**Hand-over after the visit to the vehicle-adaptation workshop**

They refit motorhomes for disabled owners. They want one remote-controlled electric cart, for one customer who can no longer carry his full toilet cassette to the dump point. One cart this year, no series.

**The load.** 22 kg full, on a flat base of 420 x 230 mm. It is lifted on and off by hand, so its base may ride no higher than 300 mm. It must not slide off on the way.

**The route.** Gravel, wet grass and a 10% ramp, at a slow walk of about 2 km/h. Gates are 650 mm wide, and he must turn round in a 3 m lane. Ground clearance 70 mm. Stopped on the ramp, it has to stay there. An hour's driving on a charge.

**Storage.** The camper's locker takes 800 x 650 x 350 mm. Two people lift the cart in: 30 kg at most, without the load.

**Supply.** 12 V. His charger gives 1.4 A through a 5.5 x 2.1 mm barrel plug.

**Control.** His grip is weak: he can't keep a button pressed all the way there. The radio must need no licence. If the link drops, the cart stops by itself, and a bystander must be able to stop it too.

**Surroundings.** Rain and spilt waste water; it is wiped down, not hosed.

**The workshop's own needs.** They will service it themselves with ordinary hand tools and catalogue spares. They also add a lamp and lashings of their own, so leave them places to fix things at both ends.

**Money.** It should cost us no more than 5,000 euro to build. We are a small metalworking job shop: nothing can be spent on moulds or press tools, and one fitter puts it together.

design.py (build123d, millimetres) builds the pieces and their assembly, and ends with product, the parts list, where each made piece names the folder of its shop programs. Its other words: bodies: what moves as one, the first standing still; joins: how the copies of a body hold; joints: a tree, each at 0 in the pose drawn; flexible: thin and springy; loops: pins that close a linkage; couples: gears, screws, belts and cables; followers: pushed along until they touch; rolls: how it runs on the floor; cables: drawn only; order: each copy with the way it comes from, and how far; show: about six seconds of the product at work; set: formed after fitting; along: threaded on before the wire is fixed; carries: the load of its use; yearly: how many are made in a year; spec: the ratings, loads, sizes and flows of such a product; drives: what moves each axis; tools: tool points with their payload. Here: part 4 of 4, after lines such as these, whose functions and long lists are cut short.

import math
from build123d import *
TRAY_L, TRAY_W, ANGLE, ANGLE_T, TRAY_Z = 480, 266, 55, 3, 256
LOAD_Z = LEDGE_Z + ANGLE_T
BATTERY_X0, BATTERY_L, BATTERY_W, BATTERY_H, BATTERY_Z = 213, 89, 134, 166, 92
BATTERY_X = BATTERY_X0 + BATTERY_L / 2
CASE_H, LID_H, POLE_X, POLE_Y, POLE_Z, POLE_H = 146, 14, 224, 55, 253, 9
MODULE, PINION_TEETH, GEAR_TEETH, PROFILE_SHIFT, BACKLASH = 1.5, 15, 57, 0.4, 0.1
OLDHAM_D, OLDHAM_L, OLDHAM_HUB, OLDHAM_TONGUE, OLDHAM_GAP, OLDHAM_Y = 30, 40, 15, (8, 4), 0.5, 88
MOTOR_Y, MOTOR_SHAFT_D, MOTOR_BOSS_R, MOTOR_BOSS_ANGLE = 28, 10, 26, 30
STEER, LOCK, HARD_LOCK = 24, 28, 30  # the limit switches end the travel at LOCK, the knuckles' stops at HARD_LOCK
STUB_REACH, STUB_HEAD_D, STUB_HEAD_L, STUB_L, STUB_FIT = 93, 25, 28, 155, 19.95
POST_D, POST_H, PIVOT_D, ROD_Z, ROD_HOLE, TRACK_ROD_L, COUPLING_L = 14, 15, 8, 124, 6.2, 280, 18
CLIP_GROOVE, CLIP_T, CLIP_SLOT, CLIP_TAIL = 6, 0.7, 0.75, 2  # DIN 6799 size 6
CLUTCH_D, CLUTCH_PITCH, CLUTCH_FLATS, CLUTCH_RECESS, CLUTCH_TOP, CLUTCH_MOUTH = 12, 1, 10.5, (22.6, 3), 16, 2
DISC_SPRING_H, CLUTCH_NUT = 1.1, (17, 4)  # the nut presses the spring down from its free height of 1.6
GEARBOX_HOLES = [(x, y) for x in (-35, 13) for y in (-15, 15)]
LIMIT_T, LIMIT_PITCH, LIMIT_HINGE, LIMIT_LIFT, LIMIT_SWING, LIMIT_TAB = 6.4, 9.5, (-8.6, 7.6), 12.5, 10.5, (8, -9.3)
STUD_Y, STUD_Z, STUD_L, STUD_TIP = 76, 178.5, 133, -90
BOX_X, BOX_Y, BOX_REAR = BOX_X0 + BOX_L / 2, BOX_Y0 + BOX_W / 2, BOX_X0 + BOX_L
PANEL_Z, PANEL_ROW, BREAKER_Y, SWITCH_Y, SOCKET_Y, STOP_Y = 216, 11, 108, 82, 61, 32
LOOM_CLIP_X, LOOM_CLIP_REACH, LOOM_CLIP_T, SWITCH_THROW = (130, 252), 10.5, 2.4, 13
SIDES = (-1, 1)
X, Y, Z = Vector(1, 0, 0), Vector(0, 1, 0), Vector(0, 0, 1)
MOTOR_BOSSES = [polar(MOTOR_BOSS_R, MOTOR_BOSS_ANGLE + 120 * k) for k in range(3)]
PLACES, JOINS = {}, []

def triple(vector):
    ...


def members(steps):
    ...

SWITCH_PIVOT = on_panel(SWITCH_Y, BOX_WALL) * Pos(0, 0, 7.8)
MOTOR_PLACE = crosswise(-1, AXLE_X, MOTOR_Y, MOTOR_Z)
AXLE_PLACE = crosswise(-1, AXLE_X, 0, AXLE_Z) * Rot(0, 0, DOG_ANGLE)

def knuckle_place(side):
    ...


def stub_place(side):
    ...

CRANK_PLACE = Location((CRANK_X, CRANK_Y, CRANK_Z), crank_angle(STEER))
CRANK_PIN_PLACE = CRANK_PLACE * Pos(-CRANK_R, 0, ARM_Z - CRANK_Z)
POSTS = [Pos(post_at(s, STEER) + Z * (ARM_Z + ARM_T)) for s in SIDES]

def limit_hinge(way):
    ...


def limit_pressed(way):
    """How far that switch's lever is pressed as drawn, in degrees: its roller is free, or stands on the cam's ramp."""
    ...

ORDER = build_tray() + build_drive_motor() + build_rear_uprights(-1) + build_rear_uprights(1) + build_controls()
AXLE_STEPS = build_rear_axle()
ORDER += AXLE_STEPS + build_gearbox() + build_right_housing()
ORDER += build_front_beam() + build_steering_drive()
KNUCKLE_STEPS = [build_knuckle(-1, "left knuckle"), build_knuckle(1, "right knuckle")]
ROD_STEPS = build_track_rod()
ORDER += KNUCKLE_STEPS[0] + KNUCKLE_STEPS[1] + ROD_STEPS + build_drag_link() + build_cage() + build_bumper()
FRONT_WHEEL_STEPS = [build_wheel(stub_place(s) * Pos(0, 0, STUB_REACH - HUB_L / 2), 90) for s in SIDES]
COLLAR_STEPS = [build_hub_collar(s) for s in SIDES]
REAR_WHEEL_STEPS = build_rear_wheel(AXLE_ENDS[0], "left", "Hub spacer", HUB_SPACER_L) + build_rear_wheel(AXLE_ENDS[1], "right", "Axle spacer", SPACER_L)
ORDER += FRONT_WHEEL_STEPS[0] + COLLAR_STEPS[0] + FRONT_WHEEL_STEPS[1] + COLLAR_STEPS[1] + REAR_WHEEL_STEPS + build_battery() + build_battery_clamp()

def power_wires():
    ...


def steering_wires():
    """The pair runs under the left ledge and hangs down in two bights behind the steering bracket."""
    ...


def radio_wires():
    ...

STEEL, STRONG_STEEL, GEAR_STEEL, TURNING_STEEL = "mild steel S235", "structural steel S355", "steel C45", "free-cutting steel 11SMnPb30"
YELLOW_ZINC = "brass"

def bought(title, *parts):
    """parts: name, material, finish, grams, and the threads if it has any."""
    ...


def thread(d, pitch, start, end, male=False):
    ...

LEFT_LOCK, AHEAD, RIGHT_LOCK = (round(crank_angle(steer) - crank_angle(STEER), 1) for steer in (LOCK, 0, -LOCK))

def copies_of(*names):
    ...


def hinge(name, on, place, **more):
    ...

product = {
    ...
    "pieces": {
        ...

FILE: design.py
        "Bumper stud": {"bought": f"ROD M6x{STUD_L} 8.8", "finish": "zinc steel"},
        "E-clip": {"bought": f"DIN6799 {CLIP_GROOVE}"},
        "Axle bearing outer ring": {"bought": "BEARING 6004"}, "Axle bearing inner ring": {"bought": "BEARING 6004"},
        "Pinion bearing outer ring": {"bought": "BEARING 6802"}, "Pinion bearing inner ring": {"bought": "BEARING 6802"},
        "Blind rivet": {"bought": "blind rivet 3.2 x 10, dome, aluminium, grip 5 to 7", "material": "aluminium AlMg3.5", "finish": "aluminium", "grams": 0.5, "set": True},
        "Loom clip": {"bought": "nylon P-clip 5 mm, 10 wide, M4, black", "material": "PA6", "finish": "black plastic", "grams": 0.6, "flexible": True},
        **bought("strain relief bushing, hole 12.7 x 11.4, flat cord 7.2 x 3.8", ("Power bushing", "PA6", "black plastic", 2.02)),
        **bought("strain relief bushing, hole 8 x 7.3, flat cord 5 x 2.6", ("Steering bushing", "PA6", "black plastic", 0.56)),
        **bought("coupling nut DIN 6334 M6 x 18", ("Coupling nut", "steel", "zinc steel", 8, thread(6, 1, (0, 0, 0), (0, 0, COUPLING_L)))),
        **bought("large or penny washer ISO7093 M10, 30 x 2.5, zinc steel", ("Kingpin washer", "steel", "zinc steel", 12.2)),
        **bought("large or penny washer ISO7093 M6, 18 x 1.6, zinc steel", ("Penny washer", "steel", "zinc steel", 2.8)),
        **bought("slotted spring pin ISO 8752 5 x 28, heavy duty, 17.54 kN", ("Spring pin", "spring steel", "oiled spring steel", 2.6)),
        **bought("parallel key DIN6885 A 3 x 3 x 12, steel C45", ("Motor key", GEAR_STEEL, "bright steel", 0.8)),
        **bought("parallel key DIN6885 A 6 x 6 x 32, steel C45", ("Axle key", GEAR_STEEL, "bright steel", 8.7)),
        **bought("aluminium round spacer M4 x 12, plain, outside 8", ("Box spacer", "aluminium", "aluminium", 1.16)),
        **bought("knurled thumb screw M4 x 8, with collar, head 16 x 9.5", ("Thumb screw", "steel", YELLOW_ZINC, 8.4, thread(4, 0.7, (0, 0, 0), (0, 0, -8), male=True))),
        **bought("lifting strap with two finger loops, polyester webbing 15 x 1", ("Lifting loop", "webbing", "black plastic", 8)),
        **bought("Oldham coupling 30 x 40, keyed bores 10, 15 N m, offset to 2 mm and 1.5 degrees", ("Coupling disc", "aluminium bronze", "bronze", 34),
                 ("Coupling hub", "steel", "blackened steel", 76, thread(4, 0.7, *[(0, -d / 2, OLDHAM_HUB / 2) for d in (OLDHAM_D, MOTOR_SHAFT_D)]))),
        **bought("friction washer for torque limiters, 22 x 12.2 x 1", ("Clutch lining", "phenolic laminate", "dark grey plastic", 0.5)),
        **bought("stainless disc spring 25 x 12.2 x 0.9, 1.6 high, 800 N at 1.1", ("Disc spring", "stainless spring steel 301", "stainless steel", 2.64)),
        **bought("thin nut M12 x 1, 17 across flats, 4 high", ("Clutch nut", "steel", "zinc steel", 4.3, thread(CLUTCH_D, CLUTCH_PITCH, (0, 0, 0), (0, 0, CLUTCH_NUT[1])))),
        **bought("flanged sintered bush 16 x 22 x 16, flange 28 x 3", ("Kingpin bush", "sintered bronze", "bronze", 23.6)),
        **bought("flanged composite bush 12 x 14 x 7, flange 20", ("Crank bush", "mild steel strip with sintered bronze and PTFE lining", "tin-plated steel", 3.35)),
        **bought("crimped wire mesh, 11 mm pitch, 1.6 mm wire, cut to size", ("Bumper mesh", "stainless steel 304", "stainless steel", 87)),
        **bought("pneumatic wheel 3.00-4, 260 x 85, plastic rim, 20 mm roller bearing, hub 75, 150 kg",
                 ("Tyre", "rubber", "black rubber", 800), ("Inner tube", "rubber", "black rubber", 190), ("Rim", "PP", "#c0281e plastic", 250),
                 ("Wheel bearing", "PA6", "black plastic", 110)),
        **bought("worm gear motor 12 V 70 W, 160 rpm, 4 N m, keyed shaft 10 mm",
                 ("Drive gearcase", "aluminium A380", "aluminium", 520, *[thread(6, 1, boss, boss + Z * 13) for boss in MOTOR_BOSSES]),
                 ("Drive motor can", "steel", "nickel", 680), ("Drive motor bell", "steel", "grey paint", 120), ("Drive motor shaft", "steel", "steel", 34)),
        **bought("worm gear motor 12 V 10 rpm, 3.5 N m, 58 x 40, shaft 8 mm",
                 ("Steering gearbox", "zinc alloy", "zinc alloy", 230, *[thread(4, 0.7, (x, y, 0), (x, y, -6)) for x, y in GEARBOX_HOLES]),
                 ("Steering motor can", "nickel steel", "nickel", 160), ("Steering motor tags", "brass", "brass", 0.2), ("Steering motor shaft", "steel", "steel", 18.7)),
        **bought("sealed subminiature microswitch IP67 with lever, roller, 20 x 10, 5 A, solder", ("Limit switch case", "pbt", "black plastic", 1.3),
                 ("Limit switch lever", "stainless steel 301", "stainless steel", 0.25), ("Limit switch terminals", "brass", "silver-plated", 0.3)),
        **bought("rectifier diode 1N5401, 3 A 100 V", ("Limit diode", "copper", "black plastic", 1.1)),
        **bought("terminal block, 2 poles, 4 mm2, 32 A, with feet", ("Terminal block", "PA6", "black plastic", 5), ("Terminal clamps", "brass", "nickel", 5)),
        # The case's grams are those of the plates and the acid too
        **bought("lead-acid battery YB14, 12 V 14 Ah", ("Battery case", "PP", "#d8d8d0 plastic", 4300), ("Battery lid", "PP", "black plastic", 140),
                 ("Battery plugs", "PP", "yellow plastic", 6),
                 ("Battery poles", "lead", "zinc", 34, *[thread(6, 1, *[(POLE_X - BATTERY_X, s * POLE_Y, POLE_Z - BATTERY_Z - z) for z in (0, POLE_H)]) for s in SIDES])),
        **bought("crimp ring terminal M6, blue, 1.5-2.5 mm2", ("Ring terminal", "copper", "tin", 1.4)),
        **bought("insulating boot for a battery post, clear", ("Pole boot", "silicone", "clear", 1.4)),
        # The hand transmitter that is sold with the receiver is left out
        **bought("four-channel radio receiver 433 MHz, 12 V 0.3 W, outputs 1 A, a fifth that is on while the link holds", ("Radio receiver", "ABS", "black plastic", 24)),
        **bought("XT60 male board socket with its female plug, 2 poles, 30 A, 60 A peak", ("Power plug", "PA6", "yellow plastic", 7)),
        **bought("XT60 female board socket with its male plug, 2 poles, 30 A, 60 A peak", ("Motor plug", "PA6", "black plastic", 7)),
        **bought("JST XH header with its plug, 2 poles, 3 A", ("Stop plug", "PA6", "white plastic", 0.4)),
        **bought("JST VH header with its plug, 2 poles, 10 A", ("Branch plug", "PA6", "white plastic", 1.2)),
        **bought("JST XH header with its plug, 7 poles, 3 A", ("Signal plug", "PA6", "white plastic", 1)),
        **bought("splash-proof in-line blade fuse holder with fuse 25 A 32 V", ("Fuse holder", "PA6", "black plastic", 14)),
        **bought("sealed thermal circuit breaker M12, push to reset, 10 A 32 V",
                 ("Overload breaker", "bakelite", "black plastic", 18, thread(12, 1, (0, 0, 0), (0, 0, 10), male=True))),
        **bought("panel fuse holder M12 with fuse 3 A 32 V", ("Charging fuse holder", "bakelite", "black plastic", 8, thread(12, 1, (0, 0, 0), (0, 0, -12), male=True))),
        **bought("charging socket for a 5.5 x 2.1 barrel plug, M12 neck, two tags, sealing cap, 24 V 3 A",
                 ("Charging socket", "PA6", "black plastic", 2.4, thread(12, 1, (0, 0, 0), (0, 0, -14), male=True)), ("Socket cap", "rubber", "black rubber", 0.8)),
        **bought("sealed toggle switch M12, changeover on-off-on, 20 A 12 V", ("Main switch", "bakelite", "black plastic", 20, thread(12, 1, (0, 0, 0), (0, 0, 12), male=True)),
                 ("Main switch lever", "brass", "nickel", 4.2)),
        **bought("panel nut M12 x 1, 14 across flats", ("Panel nut", "brass", "nickel", 1.2, thread(12, 1, (0, 0, 0), (0, 0, 2.5)))),
        **bought("latching mushroom stop switch, 16 mm, IP65, one NC contact 24 V 5 A",
                 ("Stop button body", "PA6", "yellow plastic", 5, thread(16, 1, (0, 0, -0.5), (0, 0, -9.5), male=True)), ("Stop button head", "PA6", "red plastic", 6),
                 ("Stop button nut", "PA6", "grey plastic", 1.5, thread(16, 1, (0, 0, 0), (0, 0, 4))), ("Stop button contacts", "PA6", "grey plastic", 5)),
    },
    "bodies": {
        "frame": ["Front rail-1"],
        "drive": members(AXLE_STEPS + REAR_WHEEL_STEPS) + ["Axle gear-1", "Axle bearing inner ring-1", "Axle bearing inner ring-2"],
        "pinion": copies_of("Drive motor shaft", "Motor key", "Coupling hub", "Coupling disc", "Set screw M4x10", "Pinion", "Pinion bearing inner ring"),
        # In use the crank turns with its hub; only a blow of over 5 N m slips it, as far as the lock stops
        "steering": copies_of("Steering motor shaft", "Clutch hub", "Clutch lining", "Clutch washer", "Disc spring", "Clutch nut", "Steering crank", "Crank pin") + ["E-clip-3"],
        "drag link": ["Drag link-1"],
        "left kingpin": members(KNUCKLE_STEPS[0] + COLLAR_STEPS[0]),
        "right kingpin": members(KNUCKLE_STEPS[1] + COLLAR_STEPS[1]),
        "track rod": members(ROD_STEPS) + ["E-clip-2"],
        "left wheel": members(FRONT_WHEEL_STEPS[0]),
        "right wheel": members(FRONT_WHEEL_STEPS[1]),
        "right limit": ["Limit switch lever-1"],
        "left limit": ["Limit switch lever-2"],
        "main switch": ["Main switch lever-1"],
        "stop button": ["Stop button head-1"],
    },
    "joins": JOINS,  # set screws, kingpin and motor bolts and all plain nuts are set with thread-locker, which is not listed
    "joints": [
        hinge("drive", "frame", AXLE_PLACE),
        hinge("pinion", "frame", MOTOR_PLACE),
        hinge("steering", "frame", CRANK_PLACE, range=[RIGHT_LOCK, LEFT_LOCK]),  # each limit switch opens 4 degrees early, and the motor coasts
        hinge("drag link", "steering", CRANK_PIN_PLACE),
        hinge("left kingpin", "frame", knuckle_place(-1)),
        hinge("right kingpin", "frame", knuckle_place(1)),
        hinge("track rod", "left kingpin", POSTS[0]),
        hinge("left wheel", "left kingpin", stub_place(-1) * Pos(0, 0, STUB_REACH)),
        hinge("right wheel", "right kingpin", stub_place(1) * Location((0, 0, STUB_REACH), (180, 0, 0))),
        *[hinge(name, "frame", limit_hinge(way) * Rot(180, 0, 0), range=[round(-limit_pressed(way), 2), round(LIMIT_SWING - limit_pressed(way), 2)])
          for way, name in zip(SIDES, ("right limit", "left limit"))],
        hinge("main switch", "frame", SWITCH_PIVOT * Rot(90, 0, 0), range=[0, 2 * SWITCH_THROW], holds_by=["Main switch-1", "Main switch lever-1"]),
        {"name": "stop button", "type": "slide", "on": "frame", "moves": "stop button", "at": [BOX_REAR, STOP_Y, PANEL_Z], "axis": [-1, 0, 0], "range": [0, 4]},  # it latches, and a twist frees it
    ],
    "loops": [{"between": [body, "track rod"], "at": triple(POSTS[1].position), "axis": [0, 0, 1]} for body in ("right kingpin", "drag link")],
    # It is the pinion that drives the axle
    "couples": [{"follows": "pinion", "drive": "drive", "ratio": -GEAR_TEETH / PINION_TEETH, "between": ["Pinion-1", "Axle gear-1"]}],
    "followers": [{"joint": name, "between": [f"Limit switch lever-{k}", "Steering crank-1"], "toward": -1} for k, name in ((1, "right limit"), (2, "left limit"))],
    "rolls": {"along": [-1, 0, 0], "wheels": [["drive", "Tyre-3", "Tyre-4"], ["left wheel", "Tyre-1"], ["right wheel", "Tyre-2"]], "driven_by": "drive"},
    "drives": [
        {"joint": "drive", "by": ["Drive gearcase-1", "Drive motor shaft-1"], "rated": 14, "peak": 28, "speed": 252},
        {"joint": "steering", "by": ["Steering gearbox-1", "Steering motor shaft-1"], "rated": 3.5, "peak": 5, "speed": 48},  # at the peak the clutch slips; the gearbox bears 7 N m
    ],
    "tools": [{"on": "Left rail-1", "at": [TRAY_L / 2, 0, LOAD_Z], "payload_kg": 22}],  # a full cassette, which lies on both ledges
    "carries": [{"on": ["Left rail-1", "Right rail-1"], "newtons": 220}],
    # Battery rail, 12 V 14 Ah, on 2.5 mm2: plus pole - fuse 25 A beside it - thermal breaker 10 A - main switch (run / off / charge) - J1.
    #   The switch's other throw joins the battery, through a 3 A fuse, to the charging socket, 1.4 A. The frame carries no current.
    # Control rail, 0.2 A: J1 - self-resetting fuse F1 0.7 A - stop button on J4 - receiver, logic and all relay coils.
    # Motor rail: J1 - main relay K1, 40 A, which only the receiver's link output holds in.
    # Drive motor, 10 A running, 20 A at the peak and 42 A as it starts: 40 A changeover relays K2 (forward, stepped on and off) and K3 (reverse,
    #   which cancels forward), 2.5 mm2 pair on J2. Over 13 A for a second, a cut-out on the board drops K1 and cancels forward;
    #   a fresh press of a button lets K1 back in. Behind it stands the breaker, which opens within a minute at 20 A, but perhaps never below 13 A, and is reset on the panel.
    # Steering motor, 1.2 A, and 1.7 A when its clutch slips: self-resetting fuse F2 2 A, relays K4 and K5, 0.75 mm2 pair on J3, terminal block,
    #   one limit switch with its diode in each lead. Their tags, the motor's and the block's clamps are potted in silicone, which is not drawn
    # Receiver: seven cores on J5. The stop button, a lost link or a dead receiver drops K1 and cancels forward: both motors are cut off and shorted.
    "cables": power_wires() + steering_wires() + radio_wires(),
    "order": ORDER,  # weldments are plated before anything is fitted to them, and leads are laid before their bushings and the lid go in
    "show": [
        {"move": {"steering": AHEAD}, "seconds": 0.8},
        {"move": {"drive": 360}, "seconds": 1.5},
        {"move": {"steering": RIGHT_LOCK}, "seconds": 1},
        {"move": {"steering": AHEAD}, "seconds": 1},
        {"move": {"drive": 0}, "seconds": 1.5},
        {"move": {"steering": 0}, "seconds": 0.8},
    ],
    "spec": {"grams": 25000, "volts": 12, "watts": 120, "run_hours": 1,
             "work": [{"drive": "steering", "by": "motor", "out": "left kingpin", "travel": 2 * LOCK, "newtons": 4000, "rated": 3500}]},
}
